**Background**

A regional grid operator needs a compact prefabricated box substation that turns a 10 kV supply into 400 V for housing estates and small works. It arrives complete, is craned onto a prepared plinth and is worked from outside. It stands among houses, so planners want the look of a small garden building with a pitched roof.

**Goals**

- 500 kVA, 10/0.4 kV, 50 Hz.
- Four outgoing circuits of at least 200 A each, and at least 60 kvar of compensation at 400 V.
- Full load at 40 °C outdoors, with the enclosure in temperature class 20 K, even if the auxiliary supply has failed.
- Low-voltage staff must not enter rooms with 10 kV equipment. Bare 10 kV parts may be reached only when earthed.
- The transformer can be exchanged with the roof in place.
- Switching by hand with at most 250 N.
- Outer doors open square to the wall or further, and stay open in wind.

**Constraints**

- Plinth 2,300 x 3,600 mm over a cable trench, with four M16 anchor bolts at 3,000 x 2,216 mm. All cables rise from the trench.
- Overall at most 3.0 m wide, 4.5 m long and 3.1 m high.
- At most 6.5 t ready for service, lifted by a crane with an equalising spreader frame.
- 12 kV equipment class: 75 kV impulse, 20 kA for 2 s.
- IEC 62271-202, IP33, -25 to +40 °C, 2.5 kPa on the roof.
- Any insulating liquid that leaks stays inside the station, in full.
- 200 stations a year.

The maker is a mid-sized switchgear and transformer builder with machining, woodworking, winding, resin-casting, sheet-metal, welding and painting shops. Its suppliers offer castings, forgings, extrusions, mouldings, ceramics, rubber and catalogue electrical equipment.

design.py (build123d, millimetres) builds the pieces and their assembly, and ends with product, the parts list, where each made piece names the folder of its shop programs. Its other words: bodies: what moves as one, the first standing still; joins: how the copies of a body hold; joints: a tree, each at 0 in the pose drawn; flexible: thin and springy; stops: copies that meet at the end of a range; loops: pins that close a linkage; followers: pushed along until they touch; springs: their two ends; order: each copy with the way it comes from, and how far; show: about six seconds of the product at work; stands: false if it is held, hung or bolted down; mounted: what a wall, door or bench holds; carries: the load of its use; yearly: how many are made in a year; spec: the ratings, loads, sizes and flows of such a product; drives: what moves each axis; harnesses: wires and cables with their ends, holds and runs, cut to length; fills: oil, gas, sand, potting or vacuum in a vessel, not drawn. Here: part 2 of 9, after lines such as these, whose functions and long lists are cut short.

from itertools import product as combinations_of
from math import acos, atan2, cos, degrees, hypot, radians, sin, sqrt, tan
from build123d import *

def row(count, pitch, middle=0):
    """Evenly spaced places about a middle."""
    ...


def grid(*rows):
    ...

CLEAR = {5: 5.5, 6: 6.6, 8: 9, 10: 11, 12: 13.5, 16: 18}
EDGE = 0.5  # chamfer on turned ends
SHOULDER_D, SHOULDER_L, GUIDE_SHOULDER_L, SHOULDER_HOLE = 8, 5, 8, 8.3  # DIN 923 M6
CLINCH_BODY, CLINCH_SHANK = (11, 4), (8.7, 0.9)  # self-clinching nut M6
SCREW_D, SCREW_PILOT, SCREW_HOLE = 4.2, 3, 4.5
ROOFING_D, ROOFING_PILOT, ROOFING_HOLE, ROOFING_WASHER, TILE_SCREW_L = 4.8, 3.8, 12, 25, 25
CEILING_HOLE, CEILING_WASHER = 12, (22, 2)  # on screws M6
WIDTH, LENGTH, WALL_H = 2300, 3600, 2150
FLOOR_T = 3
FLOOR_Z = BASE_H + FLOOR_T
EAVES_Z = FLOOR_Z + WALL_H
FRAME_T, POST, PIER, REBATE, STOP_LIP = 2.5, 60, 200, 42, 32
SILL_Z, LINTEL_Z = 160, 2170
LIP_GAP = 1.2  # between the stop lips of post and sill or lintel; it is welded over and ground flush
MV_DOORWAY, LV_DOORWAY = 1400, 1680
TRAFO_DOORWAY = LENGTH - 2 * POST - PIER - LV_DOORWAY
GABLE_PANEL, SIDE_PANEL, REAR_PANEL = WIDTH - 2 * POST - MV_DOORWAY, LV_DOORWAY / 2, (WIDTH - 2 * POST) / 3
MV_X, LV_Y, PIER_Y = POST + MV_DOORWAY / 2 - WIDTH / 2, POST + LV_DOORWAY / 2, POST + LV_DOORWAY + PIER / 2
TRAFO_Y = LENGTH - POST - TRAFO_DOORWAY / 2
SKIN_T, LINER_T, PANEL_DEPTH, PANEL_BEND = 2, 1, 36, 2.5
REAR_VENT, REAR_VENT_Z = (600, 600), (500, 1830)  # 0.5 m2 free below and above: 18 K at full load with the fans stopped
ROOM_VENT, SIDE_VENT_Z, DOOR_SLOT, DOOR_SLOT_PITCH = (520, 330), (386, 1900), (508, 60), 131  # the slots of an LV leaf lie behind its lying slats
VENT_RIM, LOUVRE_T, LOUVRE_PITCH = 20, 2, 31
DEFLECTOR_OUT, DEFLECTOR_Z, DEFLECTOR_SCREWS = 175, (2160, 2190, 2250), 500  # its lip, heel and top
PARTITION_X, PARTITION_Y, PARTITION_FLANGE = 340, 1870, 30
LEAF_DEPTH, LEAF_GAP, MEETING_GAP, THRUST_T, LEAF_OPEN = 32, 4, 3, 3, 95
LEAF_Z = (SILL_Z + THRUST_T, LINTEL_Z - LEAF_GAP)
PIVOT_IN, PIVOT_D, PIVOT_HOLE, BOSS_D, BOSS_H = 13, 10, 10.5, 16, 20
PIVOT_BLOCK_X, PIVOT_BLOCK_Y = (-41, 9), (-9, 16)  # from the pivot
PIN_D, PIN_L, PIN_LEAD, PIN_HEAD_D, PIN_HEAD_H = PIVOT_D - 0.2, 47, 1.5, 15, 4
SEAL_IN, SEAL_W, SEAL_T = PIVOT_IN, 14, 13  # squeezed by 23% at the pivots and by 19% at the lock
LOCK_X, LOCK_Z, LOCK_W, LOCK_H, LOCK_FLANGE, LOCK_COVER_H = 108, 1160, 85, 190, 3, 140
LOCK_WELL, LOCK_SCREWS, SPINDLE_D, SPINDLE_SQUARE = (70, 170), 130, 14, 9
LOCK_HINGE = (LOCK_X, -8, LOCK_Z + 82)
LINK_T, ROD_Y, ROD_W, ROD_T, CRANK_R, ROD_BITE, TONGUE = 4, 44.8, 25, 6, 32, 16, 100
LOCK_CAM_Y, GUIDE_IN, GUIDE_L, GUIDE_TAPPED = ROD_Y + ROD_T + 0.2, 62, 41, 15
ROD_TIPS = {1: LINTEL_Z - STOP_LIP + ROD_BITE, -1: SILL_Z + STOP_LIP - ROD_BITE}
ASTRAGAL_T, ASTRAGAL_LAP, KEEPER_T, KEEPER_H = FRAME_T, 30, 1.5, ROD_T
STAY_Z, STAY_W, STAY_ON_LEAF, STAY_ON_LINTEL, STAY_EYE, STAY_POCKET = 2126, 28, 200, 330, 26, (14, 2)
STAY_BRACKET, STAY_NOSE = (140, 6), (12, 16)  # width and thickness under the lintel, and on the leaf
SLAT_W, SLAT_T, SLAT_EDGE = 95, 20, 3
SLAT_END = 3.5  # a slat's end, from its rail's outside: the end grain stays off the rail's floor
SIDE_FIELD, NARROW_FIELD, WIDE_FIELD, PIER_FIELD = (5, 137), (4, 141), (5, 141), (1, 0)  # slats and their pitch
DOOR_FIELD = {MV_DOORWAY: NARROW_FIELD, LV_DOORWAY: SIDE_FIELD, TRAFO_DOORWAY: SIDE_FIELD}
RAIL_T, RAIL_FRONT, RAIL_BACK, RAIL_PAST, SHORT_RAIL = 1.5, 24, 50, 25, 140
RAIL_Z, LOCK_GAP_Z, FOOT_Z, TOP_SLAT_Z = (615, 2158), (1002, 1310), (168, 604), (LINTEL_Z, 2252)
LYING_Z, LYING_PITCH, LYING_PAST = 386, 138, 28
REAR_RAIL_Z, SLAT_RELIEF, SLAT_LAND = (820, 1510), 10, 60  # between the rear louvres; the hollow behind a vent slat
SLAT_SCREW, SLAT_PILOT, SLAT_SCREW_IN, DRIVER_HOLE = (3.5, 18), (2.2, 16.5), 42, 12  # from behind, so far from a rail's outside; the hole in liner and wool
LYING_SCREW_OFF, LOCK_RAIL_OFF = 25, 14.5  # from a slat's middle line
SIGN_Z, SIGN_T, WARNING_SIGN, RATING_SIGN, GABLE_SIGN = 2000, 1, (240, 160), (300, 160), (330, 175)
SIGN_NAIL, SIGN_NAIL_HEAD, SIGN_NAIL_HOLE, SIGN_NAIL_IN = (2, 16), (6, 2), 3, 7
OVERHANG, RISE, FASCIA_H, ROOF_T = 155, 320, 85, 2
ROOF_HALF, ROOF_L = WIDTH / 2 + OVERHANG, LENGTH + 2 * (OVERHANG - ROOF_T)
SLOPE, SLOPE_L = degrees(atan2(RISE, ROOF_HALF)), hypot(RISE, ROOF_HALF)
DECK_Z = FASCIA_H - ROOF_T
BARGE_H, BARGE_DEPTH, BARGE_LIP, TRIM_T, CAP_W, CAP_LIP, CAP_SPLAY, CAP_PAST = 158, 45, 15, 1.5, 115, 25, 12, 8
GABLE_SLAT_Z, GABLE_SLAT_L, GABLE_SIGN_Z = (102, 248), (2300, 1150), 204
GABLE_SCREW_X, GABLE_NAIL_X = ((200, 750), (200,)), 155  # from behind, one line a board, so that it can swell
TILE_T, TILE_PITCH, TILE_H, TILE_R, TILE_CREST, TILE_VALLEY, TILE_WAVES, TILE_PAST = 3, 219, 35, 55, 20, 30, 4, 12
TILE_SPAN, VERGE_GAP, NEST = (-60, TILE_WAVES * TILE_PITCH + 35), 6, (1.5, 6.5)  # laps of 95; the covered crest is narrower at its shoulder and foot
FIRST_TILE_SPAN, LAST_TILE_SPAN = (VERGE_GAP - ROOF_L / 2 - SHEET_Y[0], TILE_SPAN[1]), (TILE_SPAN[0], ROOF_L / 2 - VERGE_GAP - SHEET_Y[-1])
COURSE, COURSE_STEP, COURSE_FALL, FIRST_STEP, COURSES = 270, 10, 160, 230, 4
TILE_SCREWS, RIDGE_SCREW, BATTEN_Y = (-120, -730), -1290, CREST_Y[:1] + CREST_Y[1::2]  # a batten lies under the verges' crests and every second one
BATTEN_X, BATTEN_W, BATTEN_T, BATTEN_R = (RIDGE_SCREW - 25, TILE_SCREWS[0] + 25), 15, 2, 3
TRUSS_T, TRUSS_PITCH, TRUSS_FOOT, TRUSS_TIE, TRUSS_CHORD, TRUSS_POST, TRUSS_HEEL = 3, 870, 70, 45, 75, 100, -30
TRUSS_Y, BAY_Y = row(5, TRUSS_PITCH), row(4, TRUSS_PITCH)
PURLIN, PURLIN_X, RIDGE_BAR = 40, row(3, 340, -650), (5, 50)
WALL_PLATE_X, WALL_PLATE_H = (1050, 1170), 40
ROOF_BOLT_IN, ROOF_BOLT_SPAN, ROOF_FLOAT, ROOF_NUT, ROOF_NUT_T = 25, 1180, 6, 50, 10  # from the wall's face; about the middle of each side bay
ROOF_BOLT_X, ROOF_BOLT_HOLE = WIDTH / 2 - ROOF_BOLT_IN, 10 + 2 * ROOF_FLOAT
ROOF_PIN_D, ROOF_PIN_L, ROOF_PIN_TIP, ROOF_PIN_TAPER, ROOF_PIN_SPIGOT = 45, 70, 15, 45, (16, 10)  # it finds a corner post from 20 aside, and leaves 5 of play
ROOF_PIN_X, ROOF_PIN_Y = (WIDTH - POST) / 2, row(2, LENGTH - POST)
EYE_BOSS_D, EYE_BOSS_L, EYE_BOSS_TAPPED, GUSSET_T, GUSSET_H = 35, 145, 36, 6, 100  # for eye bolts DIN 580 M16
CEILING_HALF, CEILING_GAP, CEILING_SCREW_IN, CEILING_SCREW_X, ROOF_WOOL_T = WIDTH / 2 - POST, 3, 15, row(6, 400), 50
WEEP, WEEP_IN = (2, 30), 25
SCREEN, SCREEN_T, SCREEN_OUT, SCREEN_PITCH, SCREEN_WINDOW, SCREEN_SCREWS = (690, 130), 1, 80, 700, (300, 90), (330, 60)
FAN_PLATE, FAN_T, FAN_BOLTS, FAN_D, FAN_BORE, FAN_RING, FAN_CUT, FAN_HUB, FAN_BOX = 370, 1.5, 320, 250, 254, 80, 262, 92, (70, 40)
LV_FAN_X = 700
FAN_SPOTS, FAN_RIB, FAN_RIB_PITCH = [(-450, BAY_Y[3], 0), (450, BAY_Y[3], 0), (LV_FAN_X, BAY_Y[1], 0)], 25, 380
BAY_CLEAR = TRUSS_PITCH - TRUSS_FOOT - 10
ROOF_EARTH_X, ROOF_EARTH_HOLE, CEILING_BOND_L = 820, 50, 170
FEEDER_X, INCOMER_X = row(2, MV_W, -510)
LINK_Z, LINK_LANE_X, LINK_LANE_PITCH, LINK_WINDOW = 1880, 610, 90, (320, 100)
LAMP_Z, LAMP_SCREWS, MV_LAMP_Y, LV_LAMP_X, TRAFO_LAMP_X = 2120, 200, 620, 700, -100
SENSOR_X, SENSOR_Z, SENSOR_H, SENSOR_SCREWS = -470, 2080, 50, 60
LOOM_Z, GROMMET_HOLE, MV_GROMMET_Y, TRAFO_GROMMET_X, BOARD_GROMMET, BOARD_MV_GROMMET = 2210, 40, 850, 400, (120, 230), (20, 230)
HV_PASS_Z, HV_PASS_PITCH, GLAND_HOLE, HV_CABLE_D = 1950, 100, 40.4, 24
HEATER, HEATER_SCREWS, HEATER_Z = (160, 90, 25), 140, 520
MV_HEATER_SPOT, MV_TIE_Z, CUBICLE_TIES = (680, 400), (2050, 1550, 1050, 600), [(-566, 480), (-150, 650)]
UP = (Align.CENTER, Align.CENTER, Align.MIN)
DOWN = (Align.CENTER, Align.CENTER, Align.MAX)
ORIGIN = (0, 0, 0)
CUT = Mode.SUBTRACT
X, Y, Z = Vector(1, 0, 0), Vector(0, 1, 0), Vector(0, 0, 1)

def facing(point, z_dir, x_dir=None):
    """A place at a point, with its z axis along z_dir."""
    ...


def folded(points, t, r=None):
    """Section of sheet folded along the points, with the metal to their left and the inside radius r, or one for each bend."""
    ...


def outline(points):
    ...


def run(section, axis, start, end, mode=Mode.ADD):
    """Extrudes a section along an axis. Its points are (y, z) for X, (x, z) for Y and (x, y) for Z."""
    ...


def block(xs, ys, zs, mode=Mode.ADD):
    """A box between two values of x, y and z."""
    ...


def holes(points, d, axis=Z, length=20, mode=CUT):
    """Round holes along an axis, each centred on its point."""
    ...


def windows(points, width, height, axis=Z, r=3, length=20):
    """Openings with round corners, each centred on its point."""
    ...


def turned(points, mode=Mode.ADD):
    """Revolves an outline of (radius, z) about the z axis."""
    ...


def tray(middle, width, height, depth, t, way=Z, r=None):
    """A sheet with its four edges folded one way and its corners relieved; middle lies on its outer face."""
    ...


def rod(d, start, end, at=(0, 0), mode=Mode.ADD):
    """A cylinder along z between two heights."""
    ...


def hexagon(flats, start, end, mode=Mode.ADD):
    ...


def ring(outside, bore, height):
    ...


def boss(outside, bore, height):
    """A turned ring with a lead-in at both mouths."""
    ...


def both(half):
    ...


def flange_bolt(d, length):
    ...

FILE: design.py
def make_rear_floor():
    with BuildPart() as part:
        block(both(WIDTH / 2), (0, LENGTH - PARTITION_Y), (0, FLOOR_T))
    return part.part


# ---- Pieces: frame, fixed panels and partitions

def pivot_x(doorway):
    return doorway / 2 - LEAF_GAP - PIVOT_IN


def field_width(field):
    return (field[0] - 1) * field[1] + SLAT_W


def slat_screws(field, y=0, x=0, locked=False, louvred=False):
    """The screws of a field about x: one at each end of each slat."""
    def ends(low, high):
        return low + SLAT_SCREW_IN, high - SLAT_SCREW_IN

    xs = row(*field, x)
    if louvred:
        return grid(xs, [y], ends(*REAR_RAIL_Z))
    if field == PIER_FIELD:
        return grid(xs, [y], ends(*RAIL_Z) + ends(*FOOT_Z))
    reach = field_width(field) / 2 + LYING_PAST - SLAT_SCREW_IN
    spots = [(x + side * reach, y, z - side * LYING_SCREW_OFF) for side, z in grid(both(1), row(3, LYING_PITCH, LYING_Z))]
    if locked:
        spots += [(xs[0] + LOCK_RAIL_OFF, y, z + side * SLAT_SCREW_IN) for side, z in zip(both(1), LOCK_GAP_Z)]
    return spots + grid(xs, [y], ends(*RAIL_Z))


def top_slat_screws(field, y=0):
    return grid(row(*field), [y], [sum(TOP_SLAT_Z) / 2])


def driver_holes(screws):
    """Through liner and wool, to the heads of the slats' screws; they also air the wall."""
    holes(screws, DRIVER_HOLE, Y, 3 * PANEL_DEPTH)


def make_corner_post():
    with BuildPart() as part:
        run(folded([(REBATE, POST + STOP_LIP), (REBATE, POST), (0, POST), (0, 0), (POST, 0), (POST, REBATE), (POST + STOP_LIP, REBATE)], FRAME_T), Z, FLOOR_Z, EAVES_Z)
    return part.part


def make_pier():
    half = PIER / 2
    with BuildPart() as part:
        run(folded([(-half - STOP_LIP, REBATE), (-half, REBATE), (-half, 0), (half, 0), (half, REBATE), (half + STOP_LIP, REBATE)], FRAME_T), Z, FLOOR_Z, EAVES_Z)
        holes(slat_screws(PIER_FIELD) + top_slat_screws(PIER_FIELD), SCREW_HOLE, Y)
    return part.part


def make_jamb_strip():
    with BuildPart() as part:
        run(folded([(-STOP_LIP, REBATE), (4, REBATE), (22, PANEL_DEPTH), (65, PANEL_DEPTH)], FRAME_T, 8), Z, FLOOR_Z, EAVES_Z)
    return part.part


def doorway_member(doorway, section):
    """A sill or lintel whose face toward the leaves lies on z = 0."""
    run(folded(section, FRAME_T), X, *both(doorway / 2))
    with Locations(*[(x, REBATE + FRAME_T, 0) for x in both(doorway / 2)]):
        Box(2 * (STOP_LIP + LIP_GAP), 2 * (2 * FRAME_T + LIP_GAP), 3 * STOP_LIP, mode=CUT)  # clears the posts' lips
    holes([(x, PIVOT_IN, 0) for x in both(pivot_x(doorway))], PIVOT_HOLE)


def sill(doorway):
    with BuildPart() as part:
        doorway_member(doorway, [(REBATE, STOP_LIP), (REBATE, 0), (0, 0), (0, FLOOR_Z - SILL_Z), (30, FLOOR_Z - SILL_Z)])
    return part.part


def lintel(doorway):
    height = EAVES_Z - LINTEL_Z
    with BuildPart() as part:
        doorway_member(doorway, [(REBATE - FRAME_T, height), (0, height), (0, 0), (REBATE, 0), (REBATE, -STOP_LIP)])
        with Locations(*[(x, 0, -LINTEL_Z) for x in both(doorway / 4)]):
            holes(top_slat_screws(DOOR_FIELD[doorway]), SCREW_HOLE, Y)
        if doorway != MV_DOORWAY:
            holes([(x, ROOF_BOLT_IN, height) for x in both(ROOF_BOLT_SPAN / 2)], CLEAR[10])
    return part.part


def make_mv_sill():
    return sill(MV_DOORWAY)


def make_lv_sill():
    return sill(LV_DOORWAY)


def make_transformer_sill():
    return sill(TRAFO_DOORWAY)


def make_mv_lintel():
    return lintel(MV_DOORWAY)


def make_lv_lintel():
    return lintel(LV_DOORWAY)


def make_transformer_lintel():
    return lintel(TRAFO_DOORWAY)


def panel_skin(width):
    tray((0, 0, FLOOR_Z + WALL_H / 2), width, WALL_H, PANEL_DEPTH, SKIN_T, Y, PANEL_BEND)


def panel_liner(width):
    block(both(width / 2 - SKIN_T), (PANEL_DEPTH - LINER_T, PANEL_DEPTH), (FLOOR_Z + SKIN_T, LINTEL_Z))


def panel_wool(width):
    block(both(width / 2 - SKIN_T - PANEL_BEND), (SKIN_T, PANEL_DEPTH - LINER_T), (FLOOR_Z + SKIN_T + PANEL_BEND, LINTEL_Z))


def vent_openings(size, heights, x=0):
    windows(grid([x], [0], heights), *size, Y, length=3 * PANEL_DEPTH)


def vent_screws(size, y, heights=(0,), x=0):
    return grid(row(2, size[0] + VENT_RIM, x), [y], heights)


def louvre_seats(size, depth, heights, x=0):
    """A liner's openings and screw holes."""
    vent_openings(size, heights, x)
    holes(vent_screws(size, depth, heights, x), SCREW_PILOT, Y)


def deflector_screws(y):
    return grid(row(2, DEFLECTOR_SCREWS), [y], [sum(DEFLECTOR_Z[1:]) / 2])


GABLE_PANEL_SCREWS, SIDE_PANEL_SCREWS, REAR_PANEL_SCREWS = slat_screws(WIDE_FIELD), slat_screws(SIDE_FIELD), slat_screws(NARROW_FIELD, louvred=True)


def make_gable_panel():
    with BuildPart() as part:
        panel_skin(GABLE_PANEL)
        holes(GABLE_PANEL_SCREWS + top_slat_screws(WIDE_FIELD), SCREW_HOLE, Y)
    return part.part


def make_side_panel():
    with BuildPart() as part:
        panel_skin(SIDE_PANEL)
        holes(SIDE_PANEL_SCREWS + top_slat_screws(SIDE_FIELD), SCREW_HOLE, Y)
        vent_openings(ROOM_VENT, SIDE_VENT_Z)
        holes([(x, ROOF_BOLT_IN, EAVES_Z) for x in both((ROOF_BOLT_SPAN - SIDE_PANEL) / 2)], CLEAR[10])
    return part.part


def make_rear_panel():
    with BuildPart() as part:
        panel_skin(REAR_PANEL)
        holes(REAR_PANEL_SCREWS, SCREW_HOLE, Y)
        vent_openings(REAR_VENT, REAR_VENT_Z)
        holes(deflector_screws(0), ROOFING_PILOT, Y)
    return part.part


def make_gable_panel_liner():
    with BuildPart() as part:
        panel_liner(GABLE_PANEL)
        driver_holes(GABLE_PANEL_SCREWS)
    return part.part


def make_side_panel_liner():
    with BuildPart() as part:
        panel_liner(SIDE_PANEL)
        driver_holes(SIDE_PANEL_SCREWS)
        louvre_seats(ROOM_VENT, PANEL_DEPTH, SIDE_VENT_Z)
    return part.part


def make_rear_panel_liner():
    with BuildPart() as part:
        panel_liner(REAR_PANEL)
        driver_holes(REAR_PANEL_SCREWS)
        louvre_seats(REAR_VENT, PANEL_DEPTH, REAR_VENT_Z)
    return part.part


def make_gable_panel_wool():
    with BuildPart() as part:
        panel_wool(GABLE_PANEL)
        driver_holes(GABLE_PANEL_SCREWS)
    return part.part


def make_side_panel_wool():
    with BuildPart() as part:
        panel_wool(SIDE_PANEL)
        driver_holes(SIDE_PANEL_SCREWS)
        vent_openings(ROOM_VENT, SIDE_VENT_Z)
    return part.part


def make_rear_panel_wool():
    with BuildPart() as part:
        panel_wool(REAR_PANEL)
        driver_holes(REAR_PANEL_SCREWS)
        vent_openings(REAR_VENT, REAR_VENT_Z)
    return part.part


def louvre(size, depth):
    """It fills a wall from behind the skin, and its flange lies on the liner."""
    half_w, half_h = (side / 2 - LOUVRE_T for side in size)
    near, far = SKIN_T + LOUVRE_T, depth - LOUVRE_T
    with BuildPart() as part:
        block(both(half_w), (SKIN_T, depth), both(half_h))
        block(both(size[0] / 2 + VENT_RIM), (depth, depth + LOUVRE_T), both(size[1] / 2 + VENT_RIM))
        block(both(half_w - LOUVRE_T), (0, depth + LOUVRE_T), both(half_h - LOUVRE_T), CUT)
        for low, high in (row(2, far - near, z) for z in row(size[1] // LOUVRE_PITCH, LOUVRE_PITCH)):
            run(outline([(near, low), (far, high - LOUVRE_T), (far, high), (near, low + LOUVRE_T)]), X, *both(half_w))  # blade
        holes(vent_screws(size, depth), SCREW_HOLE, Y)
    return part.part


def louvre_mesh(size):
    """Its 2 mm meshes stop the 2.5 mm probe of IP3X."""
    with BuildPart() as part:
        block(both(size[0] / 2 + VENT_RIM), (0, SCREEN_T), both(size[1] / 2 + VENT_RIM))  # its wires are left undrawn
        holes(vent_screws(size, 0), SCREW_HOLE, Y)
    return part.part


def make_rear_louvre():
    return louvre(REAR_VENT, PANEL_DEPTH)


def make_side_louvre():
    return louvre(ROOM_VENT, PANEL_DEPTH)


def make_door_louvre():
    return louvre(ROOM_VENT, LEAF_DEPTH)


def make_large_vent_mesh():
    return louvre_mesh(REAR_VENT)


def make_small_vent_mesh():
    return louvre_mesh(ROOM_VENT)


def make_air_deflector():
    """It turns the fans' exhaust away from the rear wall, and is the rain hood of the louvre below."""
    lip, heel, top = DEFLECTOR_Z
    with BuildPart() as part:
        run(folded([(-DEFLECTOR_OUT, lip), (0, heel), (0, top)], SKIN_T), X, *both(REAR_PANEL / 2 - SKIN_T))
        holes(deflector_screws(0), CLEAR[5], Y)
    return part.part


def make_long_partition():
    length = PARTITION_Y - PANEL_DEPTH - FRAME_T
    with BuildPart() as part:
        tray((0, -length / 2, FLOOR_Z + WALL_H / 2), length, WALL_H, PARTITION_FLANGE, SKIN_T, X, PANEL_BEND)
        holes([(0, y - PARTITION_Y, LAMP_Z) for y in row(2, LAMP_SCREWS, MV_LAMP_Y)], SCREW_PILOT, X)
        holes([(0, y - PARTITION_Y, MV_HEATER_SPOT[1]) for y in row(2, HEATER_SCREWS, MV_HEATER_SPOT[0])], SCREW_PILOT, X)
        holes([(0, MV_GROMMET_Y - PARTITION_Y, LOOM_Z)], GROMMET_HOLE, X)
    return part.part


def cross_partition(left, right, lamp):
    tray(((left + right) / 2, 0, FLOOR_Z + WALL_H / 2), right - left, WALL_H, PARTITION_FLANGE, SKIN_T, Y, PANEL_BEND)
    holes([(x, 0, LAMP_Z) for x in row(2, LAMP_SCREWS, lamp)], SCREW_PILOT, Y)


def link_plate_screws(y):
    return [(x, y, LINK_Z) for x in row(2, LINK_WINDOW[0] + 60, LINK_LANE_X)]


def make_mv_partition():
    with BuildPart() as part:
        cross_partition(FRAME_T - WIDTH / 2, PARTITION_X, TRAFO_LAMP_X)
        holes([(x, 0, HV_PASS_Z) for x in row(3, HV_PASS_PITCH, FEEDER_X)], GLAND_HOLE, Y)
        holes([(x, 0, SENSOR_Z) for x in row(2, SENSOR_SCREWS, SENSOR_X)], SCREW_PILOT, Y)
    return part.part


def make_lv_partition():
    with BuildPart() as part:
        cross_partition(PARTITION_X, WIDTH / 2 - FRAME_T, LV_LAMP_X)
        holes(link_plate_screws(0), SCREW_PILOT, Y)
        holes([(TRAFO_GROMMET_X, 0, LOOM_Z)], GROMMET_HOLE, Y)
        windows([(LINK_LANE_X, 0, LINK_Z)], *LINK_WINDOW, Y)
    return part.part


# ---- Pieces: doors. Hand is 1 for the right leaf, which carries the lock, and -1 for the left

def leaf_span(doorway, hand, inset=0):
    return hand * (MEETING_GAP / 2 + inset), hand * (doorway / 2 - LEAF_GAP - inset)


def leaf_heights(inset):
    return LEAF_Z[0] + inset, LEAF_Z[1] - inset


def rod_guides(y):
    return [(LOCK_X, y, tip - way * GUIDE_IN) for way, tip in ROD_TIPS.items()]


def leaf_screws(doorway, hand):
    return slat_screws(DOOR_FIELD[doorway], x=hand * doorway / 4, locked=hand > 0)


def leaf(doorway, hand):
    near, far = leaf_span(doorway, hand)
    with BuildPart() as part:
        tray(((near + far) / 2, 0, sum(LEAF_Z) / 2), abs(far - near), LEAF_Z[1] - LEAF_Z[0], LEAF_DEPTH, SKIN_T, Y)
        holes([(hand * pivot_x(doorway), PIVOT_IN, z) for z in LEAF_Z], PIVOT_HOLE)
        holes(leaf_screws(doorway, hand), SCREW_HOLE, Y)
        if hand > 0:
            windows([(LOCK_X, 0, LOCK_Z)], *LOCK_WELL, Y)
        if doorway == LV_DOORWAY:
            vent_openings(DOOR_SLOT, row(3, DOOR_SLOT_PITCH, LYING_Z), hand * doorway / 4)
    return part.part


def leaf_liner(doorway, hand):
    with BuildPart() as part:
        block(leaf_span(doorway, hand, SKIN_T), (LEAF_DEPTH - LINER_T, LEAF_DEPTH), leaf_heights(SKIN_T))
        windows([(hand * (pivot_x(doorway) - 42), LEAF_DEPTH, LEAF_Z[0] + 72)], 50, 84, Y, r=10)  # the lower pivot pin goes in here
        windows([(hand * (pivot_x(doorway) - STAY_ON_LEAF), LEAF_DEPTH, STAY_Z - STAY_NOSE[1] / 2)], *(size + 1 for size in STAY_NOSE), Y, r=1)
        driver_holes(leaf_screws(doorway, hand))
        if hand > 0:
            holes([(LOCK_X, LEAF_DEPTH, LOCK_Z), *rod_guides(LEAF_DEPTH)], ROD_W + 0.4, Y)
            holes([(LOCK_X, LEAF_DEPTH, z) for z in row(2, LOCK_SCREWS, LOCK_Z)], CLEAR[5], Y)
        if doorway == LV_DOORWAY:
            louvre_seats(ROOM_VENT, LEAF_DEPTH, [LYING_Z], hand * doorway / 4)
    return part.part


def leaf_wool(doorway, hand):
    with BuildPart() as part:
        block(leaf_span(doorway, hand, 2 * SKIN_T), (SKIN_T, LEAF_DEPTH - LINER_T), leaf_heights(2 * SKIN_T))
        with Locations(*[(hand * doorway / 2, 0, z) for z in LEAF_Z]):
            Box(180, 3 * LEAF_DEPTH, 240, mode=CUT)
        block(row(2, 40, hand * (pivot_x(doorway) - STAY_ON_LEAF)), (0, LEAF_DEPTH), (STAY_Z - 2 * STAY_NOSE[1], LEAF_Z[1]), CUT)
        driver_holes(leaf_screws(doorway, hand))
        if hand > 0:
            windows([(LOCK_X, 0, LOCK_Z)], *LOCK_WELL, Y, length=3 * LEAF_DEPTH)
            holes(rod_guides(0), ROD_W + 10, Y, 3 * LEAF_DEPTH)
        if doorway == LV_DOORWAY:
            vent_openings(ROOM_VENT, [LYING_Z], hand * doorway / 4)
    return part.part


def leaf_seal(doorway, hand):
    near, far = leaf_span(doorway, hand, SEAL_IN + SEAL_W)
    depth = (LEAF_DEPTH, LEAF_DEPTH + SEAL_T)
    with BuildPart() as part:
        block(leaf_span(doorway, hand, SEAL_IN), depth, leaf_heights(SEAL_IN))
        block((near if hand > 0 else 0, far), depth, leaf_heights(SEAL_IN + SEAL_W), CUT)
    return part.part


def make_mv_left_leaf():
    return leaf(MV_DOORWAY, -1)


def make_mv_left_liner():
    return leaf_liner(MV_DOORWAY, -1)


def make_mv_left_wool():
    return leaf_wool(MV_DOORWAY, -1)


def make_mv_left_seal():
    return leaf_seal(MV_DOORWAY, -1)


def make_mv_right_leaf():
    return leaf(MV_DOORWAY, 1)


def make_mv_right_liner():
    return leaf_liner(MV_DOORWAY, 1)


def make_mv_right_wool():
    return leaf_wool(MV_DOORWAY, 1)


def make_mv_right_seal():
    return leaf_seal(MV_DOORWAY, 1)


def make_lv_left_leaf():
    return leaf(LV_DOORWAY, -1)


def make_lv_left_liner():
    return leaf_liner(LV_DOORWAY, -1)


def make_lv_left_wool():
    return leaf_wool(LV_DOORWAY, -1)


def make_lv_left_seal():
    return leaf_seal(LV_DOORWAY, -1)


def make_lv_right_leaf():
    return leaf(LV_DOORWAY, 1)


def make_lv_right_liner():
    return leaf_liner(LV_DOORWAY, 1)


def make_lv_right_wool():
    return leaf_wool(LV_DOORWAY, 1)


def make_lv_right_seal():
    return leaf_seal(LV_DOORWAY, 1)


def make_transformer_left_leaf():
    return leaf(TRAFO_DOORWAY, -1)


def make_transformer_left_liner():
    return leaf_liner(TRAFO_DOORWAY, -1)


def make_transformer_left_wool():
    return leaf_wool(TRAFO_DOORWAY, -1)


def make_transformer_left_seal():
    return leaf_seal(TRAFO_DOORWAY, -1)


def make_transformer_right_leaf():
    return leaf(TRAFO_DOORWAY, 1)


def make_transformer_right_liner():
    return leaf_liner(TRAFO_DOORWAY, 1)


def make_transformer_right_wool():
    return leaf_wool(TRAFO_DOORWAY, 1)


def make_transformer_right_seal():
    return leaf_seal(TRAFO_DOORWAY, 1)


def make_astragal():
    with BuildPart() as part:
        run(folded([(-65, LEAF_DEPTH), (-42, LEAF_DEPTH), (-26, REBATE), (ASTRAGAL_LAP, REBATE)], ASTRAGAL_T), Z, SILL_Z + STOP_LIP + 3, LINTEL_Z - STOP_LIP - 3)
    return part.part


def make_cam_keeper():
    rise = KEEPER_H - KEEPER_T
    with BuildPart() as part:
        run(folded([(y, z) for z, y in mirrored([(50, 0), (35, 0), (15, rise)])], KEEPER_T), X, 0, ASTRAGAL_LAP)  # the tongue rides up the ramp
    return part.part


def make_pivot_block():
    with BuildPart() as part:
        block(PIVOT_BLOCK_X, PIVOT_BLOCK_Y, both(BOSS_H / 2))
        holes([ORIGIN], PIVOT_D, Z, BOSS_H)
        chamfer(part.edges().filter_by(GeomType.CIRCLE), EDGE)
    return part.part


def make_pivot_boss():
    return boss(BOSS_D, PIVOT_D, BOSS_H)


def make_pivot_pin():
    with BuildPart() as part:
        rod(PIN_D, -PIN_L, 0)
        chamfer(part.edges().sort_by(Axis.Z)[0], PIN_LEAD)
        rod(PIN_HEAD_D, 0, PIN_HEAD_H)
    return part.part


def make_thrust_washer():
    return ring(BOSS_D, PIVOT_D + 0.2, THRUST_T)


def make_lock_box():
    back, (well_w, well_h), hinge = LEAF_DEPTH - LINER_T, LOCK_WELL, (0, LOCK_HINGE[1], LOCK_HINGE[2] - LOCK_Z)
    with BuildPart() as part:
        with BuildSketch(Plane.XZ):
            RectangleRounded(LOCK_W, LOCK_H, 5)
        extrude(amount=LOCK_FLANGE)
        with BuildSketch(Plane.XZ):
            RectangleRounded(well_w - 0.5, well_h - 0.5, 3)
        extrude(amount=-back)
        windows([(0, 0, -4)], well_w - 6, well_h - 16, Y, length=2 * back - 6)
        holes([(0, back - 6, z) for z in both(LOCK_SCREWS / 2)], 11, Y, 12, Mode.ADD)
        holes([(0, back, z) for z in both(LOCK_SCREWS / 2)], 5, Y, 22)
        holes([(0, back + 8.5, 0)], 24, Y, 17, Mode.ADD)  # spindle bearing
        holes([(0, back, 0)], SPINDLE_D + 0.2, Y, 40)
        for side in both(1):
            block((side * 36, side * 41), (-13, -LOCK_FLANGE), (hinge[2] - 6, hinge[2] + 6))  # cover lugs
        holes([hinge], 4, X, 80, Mode.ADD)
        block(both(41), (-13, -LOCK_FLANGE), (hinge[2] + 6, hinge[2] + 10))  # drip edge
        block(both(2), (6, back - 3), (-56, -34))  # padlock eye
        holes([(0, 14, -45)], 9, X)
    return part.part


def make_lock_cover():
    seat = -LOCK_HINGE[1] - LOCK_FLANGE
    with BuildPart() as part:
        block(both(35.5), (-4, seat), (-LOCK_COVER_H, -6))
        block(both(33.5), (-2, seat), (2 - LOCK_COVER_H, -8), CUT)
        block(both(35.5), (-4, 0), (-6, 0))
        holes([ORIGIN], 8, X, 71, Mode.ADD)
        holes([ORIGIN], 4.2, X, 71)
        block(both(14), (-9, -4), (-LOCK_COVER_H, 4 - LOCK_COVER_H))  # finger lip
    return part.part


def make_lock_handle():
    with BuildPart() as part:
        block(both(5), (2, 22), both(29))
        holes([(0, 23, 0)], 26, Y, 10, Mode.ADD)
        holes([(0, (28 + LOCK_CAM_Y) / 2, 0)], SPINDLE_D, Y, LOCK_CAM_Y - 28, Mode.ADD)
        block(both(SPINDLE_SQUARE / 2), (LOCK_CAM_Y, ROD_Y + ROD_T + LINK_T), both(SPINDLE_SQUARE / 2))
        holes([(0, LOCK_CAM_Y, 0)], 6, Y)
        holes([(0, 12, -21)], 9, X)  # padlock
    return part.part


def make_lock_cam():
    with BuildPart() as part:
        with BuildSketch(Plane.XZ):
            SlotCenterToCenter(2 * CRANK_R, 26, rotation=90)
            with Locations((-TONGUE / 2, 0)):
                RectangleRounded(TONGUE, 26, 6)
            Rectangle(SPINDLE_SQUARE + 0.2, SPINDLE_SQUARE + 0.2, mode=CUT)
            with GridLocations(1, 2 * CRANK_R, 1, 2):
                Circle(SHOULDER_HOLE / 2, mode=CUT)
        extrude(amount=-LINK_T)
    return part.part


def lock_rod(way):
    """Its cranked tip draws the leaf in against the seal, and holds 450 N in a gale with 195 MPa."""
    length = abs(ROD_TIPS[way] - LOCK_Z) - CRANK_R
    drawn_back = hypot(length + CRANK_R - GUIDE_IN, CRANK_R) - (length - GUIDE_IN)
    with BuildPart() as part:
        run(folded([(y, way * z) for y, z in ((6, length + 12), (0, length - 10), (0, -ROD_W / 2))][::way], ROD_T), X, *both(ROD_W / 2))
        with BuildSketch(Plane.XZ):
            Circle(3)
            with Locations((0, way * (length - GUIDE_IN + drawn_back / 2))):
                SlotOverall(drawn_back + SHOULDER_D, SHOULDER_HOLE, rotation=90)
        extrude(amount=-ROD_T, mode=CUT)
    return part.part


def make_upper_lock_rod():
    return lock_rod(1)


def make_lower_lock_rod():
    return lock_rod(-1)


def make_rod_guide():
    """It stands on the leaf's skin, and passes through the liner."""
    with BuildPart() as part:
        rod(ROD_W, 0, GUIDE_L)
        rod(6, GUIDE_L - GUIDE_TAPPED, GUIDE_L, mode=CUT)
    return part.part


def stay_line(angle):
    """From the stay's eye on the right leaf to its pin under the lintel, with the leaf open by an angle."""
    eye = Vector(-STAY_ON_LEAF, LEAF_DEPTH + STAY_EYE - PIVOT_IN).rotate(Axis.Z, angle)
    return Vector(-STAY_ON_LINTEL, REBATE + FRAME_T + STAY_EYE - PIVOT_IN) - eye


def stay_blank():
    near, far = min(stay_line(a).length for a in range(LEAF_OPEN)) - 3, stay_line(LEAF_OPEN).length
    with BuildPart() as part:
        with BuildSketch():
            SlotCenterPoint((far / 2, 0), (0, 0), STAY_W)
            Circle(SHOULDER_HOLE / 2, mode=CUT)
            with Locations(((near + far) / 2, 0)):
                SlotOverall(far - near + SHOULDER_D, SHOULDER_HOLE, mode=CUT)
        extrude(amount=LINK_T)
    return part.part


def make_door_stay():
    with BuildPart() as part:
        add(stay_blank())
        holes([(stay_line(LEAF_OPEN).length, 0, 0)], STAY_POCKET[0], Z, 2 * STAY_POCKET[1])  # drops over the screw's head, and holds the leaf open until the stay is lifted
    return part.part


def make_stay_bracket():
    width, t = STAY_BRACKET
    with BuildPart() as part:
        run(folded([(0, 36), (0, 0), (STAY_EYE + 12, 0)], t), X, *both(width / 2))
        holes([(0, STAY_EYE, 0)], 6)
    return part.part


def stay_post_blank():
    """It fills the leaf's depth under the top flange, and its nose stands out through the liner."""
    (width, nose), top, back, tip = STAY_NOSE, LEAF_Z[1] - SKIN_T - STAY_Z, LEAF_DEPTH - LINER_T, LEAF_DEPTH + STAY_EYE + 10
    corners = [(SKIN_T, -nose), (tip, -nose), (tip, 0), (back, 0), (back, top), (3 * SKIN_T, top), (SKIN_T, top - 2 * SKIN_T)]
    with BuildPart() as part:
        run(outline(corners), X, *both(width / 2))
    return part.part


def make_stay_post():
    with BuildPart() as part:
        add(stay_post_blank())
        holes([(0, LEAF_DEPTH + STAY_EYE, -STAY_NOSE[1] / 2)], 6)
    return part.part


# ---- Pieces: cladding

def slat(length):
    """A planed board along z, its back on y = 0."""
    block(both(SLAT_W / 2), (-SLAT_T, 0), (0, length))
    chamfer(edges().filter_by(Axis.Z).group_by(Axis.Y)[0], SLAT_EDGE)


def pilots(spots):
    """Blind holes for the screws in a slat's back, at these x and z."""
    d, depth = SLAT_PILOT
    with BuildPart(mode=Mode.PRIVATE) as drill:
        turned([(0, 0), (d / 2, 0), (d / 2, depth), (0, depth + 0.3 * d)])
    add([facing((x, 0, z), -Y) * drill.part for x, z in spots], mode=CUT)


def railed_slat(low, high, screws=(0, 0)):
    """A slat between two rails, with the x of its lower and its upper screw."""
    length = high - low - 2 * SLAT_END
    with BuildPart() as part:
        slat(length)
        pilots(zip(screws, row(2, high - low - 2 * SLAT_SCREW_IN, length / 2)))
    return part.part


def lying_slat(field):
    return railed_slat(0, field_width(field) + 2 * LYING_PAST, both(LYING_SCREW_OFF))


def make_long_slat():
    return railed_slat(*RAIL_Z)


def make_slat_over_lock():
    return railed_slat(LOCK_GAP_Z[1], RAIL_Z[1], (LOCK_RAIL_OFF, 0))


def make_slat_under_lock():
    return railed_slat(RAIL_Z[0], LOCK_GAP_Z[0], (0, LOCK_RAIL_OFF))


def make_pier_foot_slat():
    return railed_slat(*FOOT_Z)


def make_side_lying_slat():
    return lying_slat(SIDE_FIELD)


def make_vent_slat():
    """Air for the LV room passes behind it: 0.08 m2 in the two leaves."""
    length = field_width(SIDE_FIELD) + 2 * (LYING_PAST - SLAT_END)
    with BuildPart() as part:
        add(lying_slat(SIDE_FIELD))
        block(both(SLAT_W), (-SLAT_RELIEF, 0), (SLAT_LAND, length - SLAT_LAND), CUT)
    return part.part


def make_rear_slat():
    return railed_slat(*REAR_RAIL_Z)


def make_narrow_lying_slat():
    return lying_slat(NARROW_FIELD)


def make_wide_lying_slat():
    return lying_slat(WIDE_FIELD)

def make_top_slat():
    length = TOP_SLAT_Z[1] - TOP_SLAT_Z[0]
    with BuildPart() as part:
        slat(length)
        pilots([(0, length / 2)])
    return part.part


def slat_rail(length, screws):
    """A channel along x that takes the slats' ends from above; their screws pass its back."""
    depth = SLAT_T + 2 * RAIL_T + 0.5
    with BuildPart() as part:
        run(folded([(-depth, RAIL_FRONT), (-depth, 0), (0, 0), (0, RAIL_BACK)], RAIL_T), X, *both(length / 2))
        holes(grid(screws, [0], [SLAT_SCREW_IN]), SCREW_HOLE, Y)
    return part.part


def make_side_slat_rail():
    return slat_rail(field_width(SIDE_FIELD) + 2 * RAIL_PAST, row(*SIDE_FIELD))


def make_narrow_slat_rail():
    return slat_rail(field_width(NARROW_FIELD) + 2 * RAIL_PAST, row(*NARROW_FIELD))


def make_wide_slat_rail():
    return slat_rail(field_width(WIDE_FIELD) + 2 * RAIL_PAST, row(*WIDE_FIELD))


def make_short_slat_rail():
    return slat_rail(SHORT_RAIL, [0])


def make_upright_slat_rail():
    return slat_rail(FOOT_Z[1] - FOOT_Z[0], row(3, LYING_PITCH, -LYING_SCREW_OFF))


def sign(size):
    with BuildPart() as part:
        with BuildSketch(Plane.XZ):
            RectangleRounded(*size, 3)
        extrude(amount=SIGN_T)
    return part.part


def sign_nails(size, x=0, y=0, z=0):
    return grid(row(2, size[0] - 2 * SIGN_NAIL_IN, x), [y], row(2, size[1] - 2 * SIGN_NAIL_IN, z))


def nailed_sign(size):
    with BuildPart() as part:
        add(sign(size))
        holes(sign_nails(size), SIGN_NAIL_HOLE, Y)
    return part.part


def make_sign_nail():
    (d, length), (head, dome) = SIGN_NAIL, SIGN_NAIL_HEAD
    with BuildPart() as part:
        turned([(0, -length), (d / 2, d - length), (d / 2, 0), (head / 2, 0), (head / 2, dome), (0, dome)])
        fillet(part.edges().sort_by(Axis.Z)[-1], dome - EDGE)
    return part.part


def make_warning_sign():
    return nailed_sign(WARNING_SIGN)


def make_rating_plate():
    return nailed_sign(RATING_SIGN)


def gable_nails(y):
    return grid(both(GABLE_NAIL_X), [y], (GABLE_SIGN_Z - GABLE_SIGN[1] / 2 + SIGN_NAIL_IN, GABLE_SLAT_Z[1]))


def make_gable_sign():
    with BuildPart() as part:
        add(sign(GABLE_SIGN))
        holes([(x, y, z - GABLE_SIGN_Z) for x, y, z in gable_nails(0)], SIGN_NAIL_HOLE, Y)
    return part.part


# ---- Pieces: roof. Its origin is the middle of the ceiling's underside

ON_SLOPE = Pos(ROOF_HALF, 0, 0) * Rot(0, SLOPE, 0)


def on_slope(x, z):
    """A point of the right slope's section, in the roof's x and z."""
    point = (ON_SLOPE * Pos(x, 0, z)).position
    return point.X, point.Z


def ridge_x(z):
    """Where a layer of the slope meets the ridge plane."""
    return -SLOPE_L - z * tan(radians(SLOPE))


def mirrored(points):
    return [*points, *[(-x, z) for x, z in reversed(points) if abs(x) > 0.001]]


def roof_bolts(side=1, z=0):
    return [(side * ROOF_BOLT_X, y - LENGTH / 2, z) for middle in (LV_Y, TRAFO_Y) for y in row(2, ROOF_BOLT_SPAN, middle)]


def seat_holes(play):
    """For the roof bolts and the spigots of the guide pins."""
    holes(roof_bolts(), ROOF_BOLT_HOLE)
    holes(grid([ROOF_PIN_X], ROOF_PIN_Y, [0]), ROOF_PIN_SPIGOT[0] + play)


def screen_screws(z=0):
    return grid(row(3, SCREEN_SCREWS[0]), row(2, SCREEN_SCREWS[1]), [z])


def screen_openings(spots, screw_hole):
    """Two windows and six screw holes at each spot."""
    with BuildSketch(*[Plane(spot) for spot in spots], mode=Mode.PRIVATE) as openings:
        with GridLocations(SCREEN_SCREWS[0], 0, 2, 1):
            RectangleRounded(*SCREEN_WINDOW, 10)
        with Locations(*screen_screws()):
            Circle(screw_hole / 2)
    extrude(openings.sketch, amount=2 * ROOF_T, both=True, mode=CUT)


def eaves_screens(side):
    return [Pos(side * (WIDTH / 2 + SCREEN_OUT), y, 0) * Rot(0, 0, 90) for y in BAY_Y]


def rear_screens():
    return [Pos(x, LENGTH / 2 + SCREEN_OUT, 0) for x in row(3, SCREEN_PITCH)]


def eaves():
    run(folded([(CEILING_HALF, 0), (ROOF_HALF, 0), on_slope(0, DECK_Z), on_slope(-25, DECK_Z)], ROOF_T, 5), Y, *both(ROOF_L / 2))
    seat_holes(1)
    windows(grid([ROOF_HALF - WEEP_IN], TRUSS_Y, [0]), *WEEP, r=0.8)  # they drain the void outside the walls


def make_right_eaves():
    with BuildPart() as part:
        eaves()
    return part.part


def make_left_eaves():
    with BuildPart() as part:
        eaves()
        mirror(about=Plane.YZ, mode=Mode.REPLACE)
        screen_openings(eaves_screens(-1), ROOFING_PILOT)
    return part.part


def edge_screws(side, bays):
    return [(side * (CEILING_HALF - CEILING_GAP - CEILING_SCREW_IN), y, 0) for bay in bays for y in row(2, TRUSS_PITCH / 3, bay)]


def wall_plate():
    inner, outer = WALL_PLATE_X
    run(folded([(inner, WALL_PLATE_H), (inner, ROOF_T), (outer, ROOF_T)], TRUSS_T), Y, *both(LENGTH / 2))
    seat_holes(0.2)
    holes(edge_screws(1, BAY_Y), 6)


def make_right_wall_plate():
    with BuildPart() as part:
        wall_plate()
    return part.part


def make_left_wall_plate():
    with BuildPart() as part:
        wall_plate()
        mirror(about=Plane.YZ, mode=Mode.REPLACE)
    return part.part


def make_roof_nut():
    with BuildPart() as part:
        with BuildSketch():
            RectangleRounded(ROOF_NUT, ROOF_NUT, 2)
        extrude(amount=ROOF_NUT_T)
        Hole(5)
    return part.part


def make_nut_cage():
    """It lets the roof nut float, but not turn."""
    side, height = ROOF_NUT + 2 * (ROOF_FLOAT + TRIM_T), ROOF_NUT_T + 2 * TRIM_T
    with BuildPart() as part:
        tray((0, 0, height), side, side, height, TRIM_T, -Z)
        holes([(0, 0, height)], ROOF_BOLT_HOLE)
    return part.part


def make_roof_bolt():
    return flange_bolt(10, 25)


def make_guide_pin():
    r, (spigot, height) = ROOF_PIN_D / 2, ROOF_PIN_SPIGOT
    with BuildPart() as part:
        turned([(0, -ROOF_PIN_L), (ROOF_PIN_TIP / 2, -ROOF_PIN_L), (r, ROOF_PIN_TAPER - ROOF_PIN_L), (r, 0), (spigot / 2, 0), (spigot / 2, height), (0, height)])
        chamfer(part.edges().filter_by(GeomType.CIRCLE).sort_by(Axis.Z)[-1], EDGE)
    return part.part


def under_deck(x):
    """The height of the deck's underside over a point of the ceiling."""
    return (ROOF_HALF - abs(x)) * tan(radians(SLOPE)) + DECK_Z / cos(radians(SLOPE))


def truss():
    """Its foot lies between the wall plates, about y = 0, and its web stands on them."""
    heel, reach, back = on_slope(TRUSS_HEEL, DECK_Z), WALL_PLATE_X[0] - 2, -TRUSS_FOOT / 2
    web, slot = (back, back + TRUSS_T), TRUSS_T + 1
    seat = [(0, -ROOF_T), (0, PURLIN), (slot, PURLIN), (slot, 2 * slot), (2 * slot, TRUSS_T), (PURLIN + 1, TRUSS_T), (PURLIN + 1, -ROOF_T)]  # takes a purlin with its root fillet
    run(folded([(back, 2 * RISE), (back, ROOF_T), (-back, ROOF_T)], TRUSS_T), X, *both(reach))
    for side in both(1):
        block((side * reach, side * heel[0]), web, (ROOF_T + TRUSS_T, 2 * RISE))
        block((side * reach, side * (reach + 10)), web, (0, WALL_PLATE_H + 2), CUT)
        for x in PURLIN_X:
            notch = [on_slope(x - up, DECK_Z - down) for up, down in seat]
            run(outline([(side * u, v) for u, v in notch]), Y, *web, CUT)
    run(outline(mirrored([(heel[0], 0), heel, (0, under_deck(0))])), Y, *both(-back), Mode.INTERSECT)
    block(both(RIDGE_BAR[0] / 2 + 0.25), web, (under_deck(RIDGE_BAR[0] / 2) - RIDGE_BAR[1], 2 * RISE), CUT)
    holes(grid(CEILING_SCREW_X, both(CEILING_SCREW_IN), [0]), 6)
    holes([(x, back, z) for x, z in mirrored([on_slope(x, DECK_Z) for x in TILE_SCREWS])], 36, Y)  # scallops on the lines of the tile screws


def make_roof_truss():
    """Air, torch and spray gun pass between its posts, which stand under the purlins."""
    posts = [0, *(on_slope(x - PURLIN / 2, DECK_Z - PURLIN / 2)[0] for x in PURLIN_X)]
    with BuildPart() as part:
        truss()
        with BuildSketch(Plane.XZ) as panels:
            for inner, outer in zip(posts, posts[1:]):
                a, b = inner + TRUSS_POST / 2, outer - TRUSS_POST / 2
                Polygon((a, TRUSS_TIE), (b, TRUSS_TIE), (b, under_deck(b) - TRUSS_CHORD), (a, under_deck(a) - TRUSS_CHORD), align=None)
            fillet(panels.vertices(), 15)
            mirror(about=Plane.YZ)
        extrude(amount=TRUSS_FOOT, mode=CUT)
    return part.part


def make_bulkhead_truss():
    """It parts the LV room's exhaust, in the front half of the roof, from the transformer's."""
    with BuildPart() as part:
        truss()
    return part.part


def angle_bar(leg, length):
    """Rolled angle along y, its corner on the axis."""
    with BuildPart() as part:
        run(outline([(0, 0), (leg, 0), (leg, TRUSS_T), (TRUSS_T, TRUSS_T), (TRUSS_T, leg), (0, leg)]), Y, *both(length / 2))
    return part.part


def make_purlin():
    return angle_bar(PURLIN, ROOF_L)


def make_ridge_bar():
    with BuildPart() as part:
        Box(RIDGE_BAR[0], ROOF_L, RIDGE_BAR[1], align=DOWN)
    return part.part


def make_lifting_boss():
    """Takes an eye bolt DIN 580 M16 while the roof is craned."""
    with BuildPart() as part:
        rod(EYE_BOSS_D, -EYE_BOSS_L, 0)
        CounterSinkHole(8, 8 + EDGE, EYE_BOSS_TAPPED, 90)
    return part.part


def make_lifting_gusset():
    """It backs the welds of a lifting boss through the gable plate, and runs along a purlin to the end truss."""
    with BuildPart() as part:
        Box(GUSSET_T, ROOF_L / 2 - TRUSS_Y[-1] + TRUSS_FOOT / 2 - TRUSS_T, GUSSET_H, align=(Align.CENTER, Align.MIN, Align.MAX))
    return part.part


def make_boss_plug():
    with BuildPart() as part:
        turned([(0, -16), (8, -16), (8, 0), (14, 0), (14, 2), (12, 4), (0, 4)])
        hexagon(8, -4, 4, CUT)
    return part.part


def soffit(end):
    block(both(CEILING_HALF), (end * (TRUSS_Y[-1] + CEILING_GAP / 2), end * ROOF_L / 2), (0, ROOF_T))


def make_front_soffit():
    with BuildPart() as part:
        soffit(-1)
    return part.part


def make_rear_soffit():
    with BuildPart() as part:
        soffit(1)
        screen_openings(rear_screens(), ROOFING_PILOT)
    return part.part


def make_outlet_screen():
    with BuildPart() as part:
        Box(*SCREEN, SCREEN_T, align=DOWN)  # its wires are left undrawn
        holes(screen_screws(), CLEAR[5])
    return part.part


def make_screen_frame():
    with BuildPart() as part:
        with BuildSketch():
            RectangleRounded(*SCREEN, 5)
        extrude(amount=-ROOF_T)
        screen_openings([Location()], CLEAR[5])
    return part.part


def ceiling_screws(end):
    """End is -1 for the front ceiling and 1 for the rear one."""
    lines = (TRUSS_Y[2] + CEILING_SCREW_IN, TRUSS_Y[3] + CEILING_SCREW_IN, TRUSS_Y[4] - CEILING_SCREW_IN)
    return [(x, end * y, z) for x, y, z in grid(CEILING_SCREW_X, lines, [0]) + edge_screws(-1, BAY_Y[2:]) + edge_screws(1, BAY_Y[2:])]


def ceiling_fans(end):
    return [spot for spot in FAN_SPOTS if end * spot[1] > 0]


def fan_bolts(spots, z=0):
    return [point for x, y, _ in spots for point in grid(row(2, FAN_BOLTS, x), row(2, FAN_BOLTS, y), [z])]


def earth_bosses(z):
    """Under the inner trusses: the middle one takes the lead from the house, the others the bonds of the ceilings."""
    return grid([ROOF_EARTH_X], TRUSS_Y[1:-1], [z])


def ceiling_sheet(end):
    block(both(CEILING_HALF - CEILING_GAP), (end * CEILING_GAP / 2, end * (TRUSS_Y[-1] - CEILING_GAP / 2)), (0, ROOF_T))
    holes(ceiling_screws(end), CEILING_HOLE)
    holes(ceiling_fans(end), FAN_CUT)
    holes(fan_bolts(ceiling_fans(end)), CLINCH_SHANK[0])
    holes(earth_bosses(0), ROOF_EARTH_HOLE)


def make_front_ceiling():
    with BuildPart() as part:
        ceiling_sheet(-1)
    return part.part


def make_rear_ceiling():
    with BuildPart() as part:
        ceiling_sheet(1)
    return part.part


def wool_slab():
    Box(2 * WALL_PLATE_X[0] - 10, BAY_CLEAR, ROOF_WOOL_T, align=UP)


def make_roof_wool():
    with BuildPart() as part:
        wool_slab()
    return part.part


def make_fan_bay_wool():
    with BuildPart() as part:
        wool_slab()
        block(row(2, FAN_RIB_PITCH, LV_FAN_X), both(FAN_PLATE / 2), (0, ROOF_WOOL_T), CUT)
        for x in row(2, FAN_RIB_PITCH + FAN_RIB, LV_FAN_X):
            block(row(2, FAN_RIB + 4, x), both(BAY_CLEAR / 2), (0, FAN_RIB), CUT)
    return part.part


def make_fan_rib():
    return angle_bar(FAN_RIB, BAY_CLEAR)


def make_fan_nut():
    with BuildPart() as part:
        rod(CLINCH_BODY[0], 0, CLINCH_BODY[1])
        rod(CLINCH_SHANK[0], -CLINCH_SHANK[1], 0)
        holes([ORIGIN], 6)
    return part.part


def make_fan_bolt():
    return flange_bolt(6, 12)


def make_roof_fan():
    """Wall plate, ring, guard, stator and terminal box. The plate's back lies on z = 0, and the air flows toward -z."""
    guard = (FAN_T, FAN_T + 4)
    with BuildPart() as part:
        with BuildSketch():
            RectangleRounded(FAN_PLATE, FAN_PLATE, 10)
        extrude(amount=FAN_T)
        rod(FAN_BORE + 2 * FAN_T, -FAN_RING, 0)
        rod(FAN_BORE, -FAN_RING, FAN_T, mode=CUT)
        holes(fan_bolts([ORIGIN]), 7)
        for d in range(FAN_HUB + 18, FAN_BORE, 18):
            add(Pos(0, 0, FAN_T + 1) * ring(d + 2, d - 2, 2))
        block(both(FAN_BORE / 2 + 20), both(3), guard)
        block(both(3), both(FAN_BORE / 2 + 20), guard)
        rod(FAN_HUB, -20, guard[1])
        rod(12, -60, -20)
        Box(FAN_BOX[0], *FAN_BOX, align=UP)
    return part.part


def make_fan_rotor():
    with BuildPart() as part:
        with Locations((0, 0, -46)), PolarLocations((FAN_HUB + FAN_D) / 4, 5):
            Box(FAN_D / 2, 60, 2, rotation=(32, 0, 0))  # flat blades
        rod(FAN_D, -FAN_RING, 0, mode=Mode.INTERSECT)
        rod(FAN_HUB, -72, -20.5)
        rod(12.1, -60, -20.5, mode=CUT)
    return part.part


def tile_screws(z):
    return grid(TILE_SCREWS, BATTEN_Y, [z])


def ridge_screws(z):
    return grid([RIDGE_SCREW], BATTEN_Y, [z])


def make_roof_deck():
    with BuildPart() as part:
        block((ridge_x(DECK_Z), 0), both(ROOF_L / 2), (DECK_Z, FASCIA_H))
    return part.part


def crest(y, covered=False):
    """One wave's underside; a covered one nests under the next sheet's."""
    shoulder, foot, height = TILE_CREST - NEST[0] * covered, TILE_PITCH / 2 - TILE_VALLEY - NEST[1] * covered, TILE_H - TILE_T * covered
    return [(y - foot, 0), (y - shoulder, height), (y + shoulder, height), (y + foot, 0)]


def tile_section():
    """A sheet's waves before it is trimmed, from a crest at y = 0."""
    return [point for k in range(TILE_WAVES + 1) for point in crest(k * TILE_PITCH, k == TILE_WAVES)]


def tile_courses(section, spare=0):
    """Sweeps a section up the slope, with a step at each course."""
    path = [Vector(TILE_PAST + spare, 0, 0)]
    for k in range(COURSES):
        x = -FIRST_STEP - k * COURSE
        path += [Vector(x, 0, 0), Vector(x - 6 * COURSE_STEP, 0, COURSE_STEP), Vector(x - COURSE_FALL, 0, 0)]
    path.append(Vector(ridge_x(FASCIA_H) + 5 - spare, 0, 0))
    wave = Plane.YZ * section
    flanks = [Face.extrude(Pos(a) * edge, b - a) for a, b in zip(path, path[1:]) for edge in wave.edges()]
    return Solid(Shell([Pos(path[0]) * wave, *flanks, Pos(path[-1]) * wave]))


def tile_holes(span):
    """Over the battens: in every second crest, and in the one at the verge."""
    crests = [k for k in range(TILE_WAVES + 1) if span[0] < k * TILE_PITCH < span[1]]
    return [(x, k * TILE_PITCH, TILE_H + TILE_T * (k < TILE_WAVES)) for k in crests if k % 2 == 0 or k == crests[0] for x in (*TILE_SCREWS, RIDGE_SCREW)]


def tile_sheet(span):
    """All sheets come from one tool, and are trimmed plumb to their span."""
    with BuildSketch() as section:
        add(folded(tile_section(), TILE_T, TILE_R))
        with Locations((sum(span) / 2, 0)):
            Rectangle(span[1] - span[0], 3 * TILE_H, mode=Mode.INTERSECT)
    with BuildPart() as part:
        add(tile_courses(section.face()))
        holes(tile_holes(span), ROOFING_HOLE)
    return part.part


def make_tile_sheet():
    return tile_sheet(TILE_SPAN)


def make_first_tile_sheet():
    return tile_sheet(FIRST_TILE_SPAN)


def make_last_tile_sheet():
    return tile_sheet(LAST_TILE_SPAN)


def batten_holes(height):
    return grid((*TILE_SCREWS, RIDGE_SCREW), [0], [height])


def tile_batten(height):
    """A box section down the slope. The tiles' screws end in it, so that none pierces the deck."""
    with BuildPart() as part:
        with BuildSketch(Plane.YZ.offset(BATTEN_X[0])), Locations((0, height / 2)):
            RectangleRounded(BATTEN_W, height, BATTEN_R)
            RectangleRounded(BATTEN_W - 2 * BATTEN_T, height - 2 * BATTEN_T, BATTEN_R - BATTEN_T, mode=CUT)
        extrude(amount=BATTEN_X[1] - BATTEN_X[0])
        holes(batten_holes(height), ROOFING_PILOT)
    return part.part


def make_crest_batten():
    return tile_batten(TILE_H)


def make_lap_batten():
    return tile_batten(TILE_H - TILE_T)
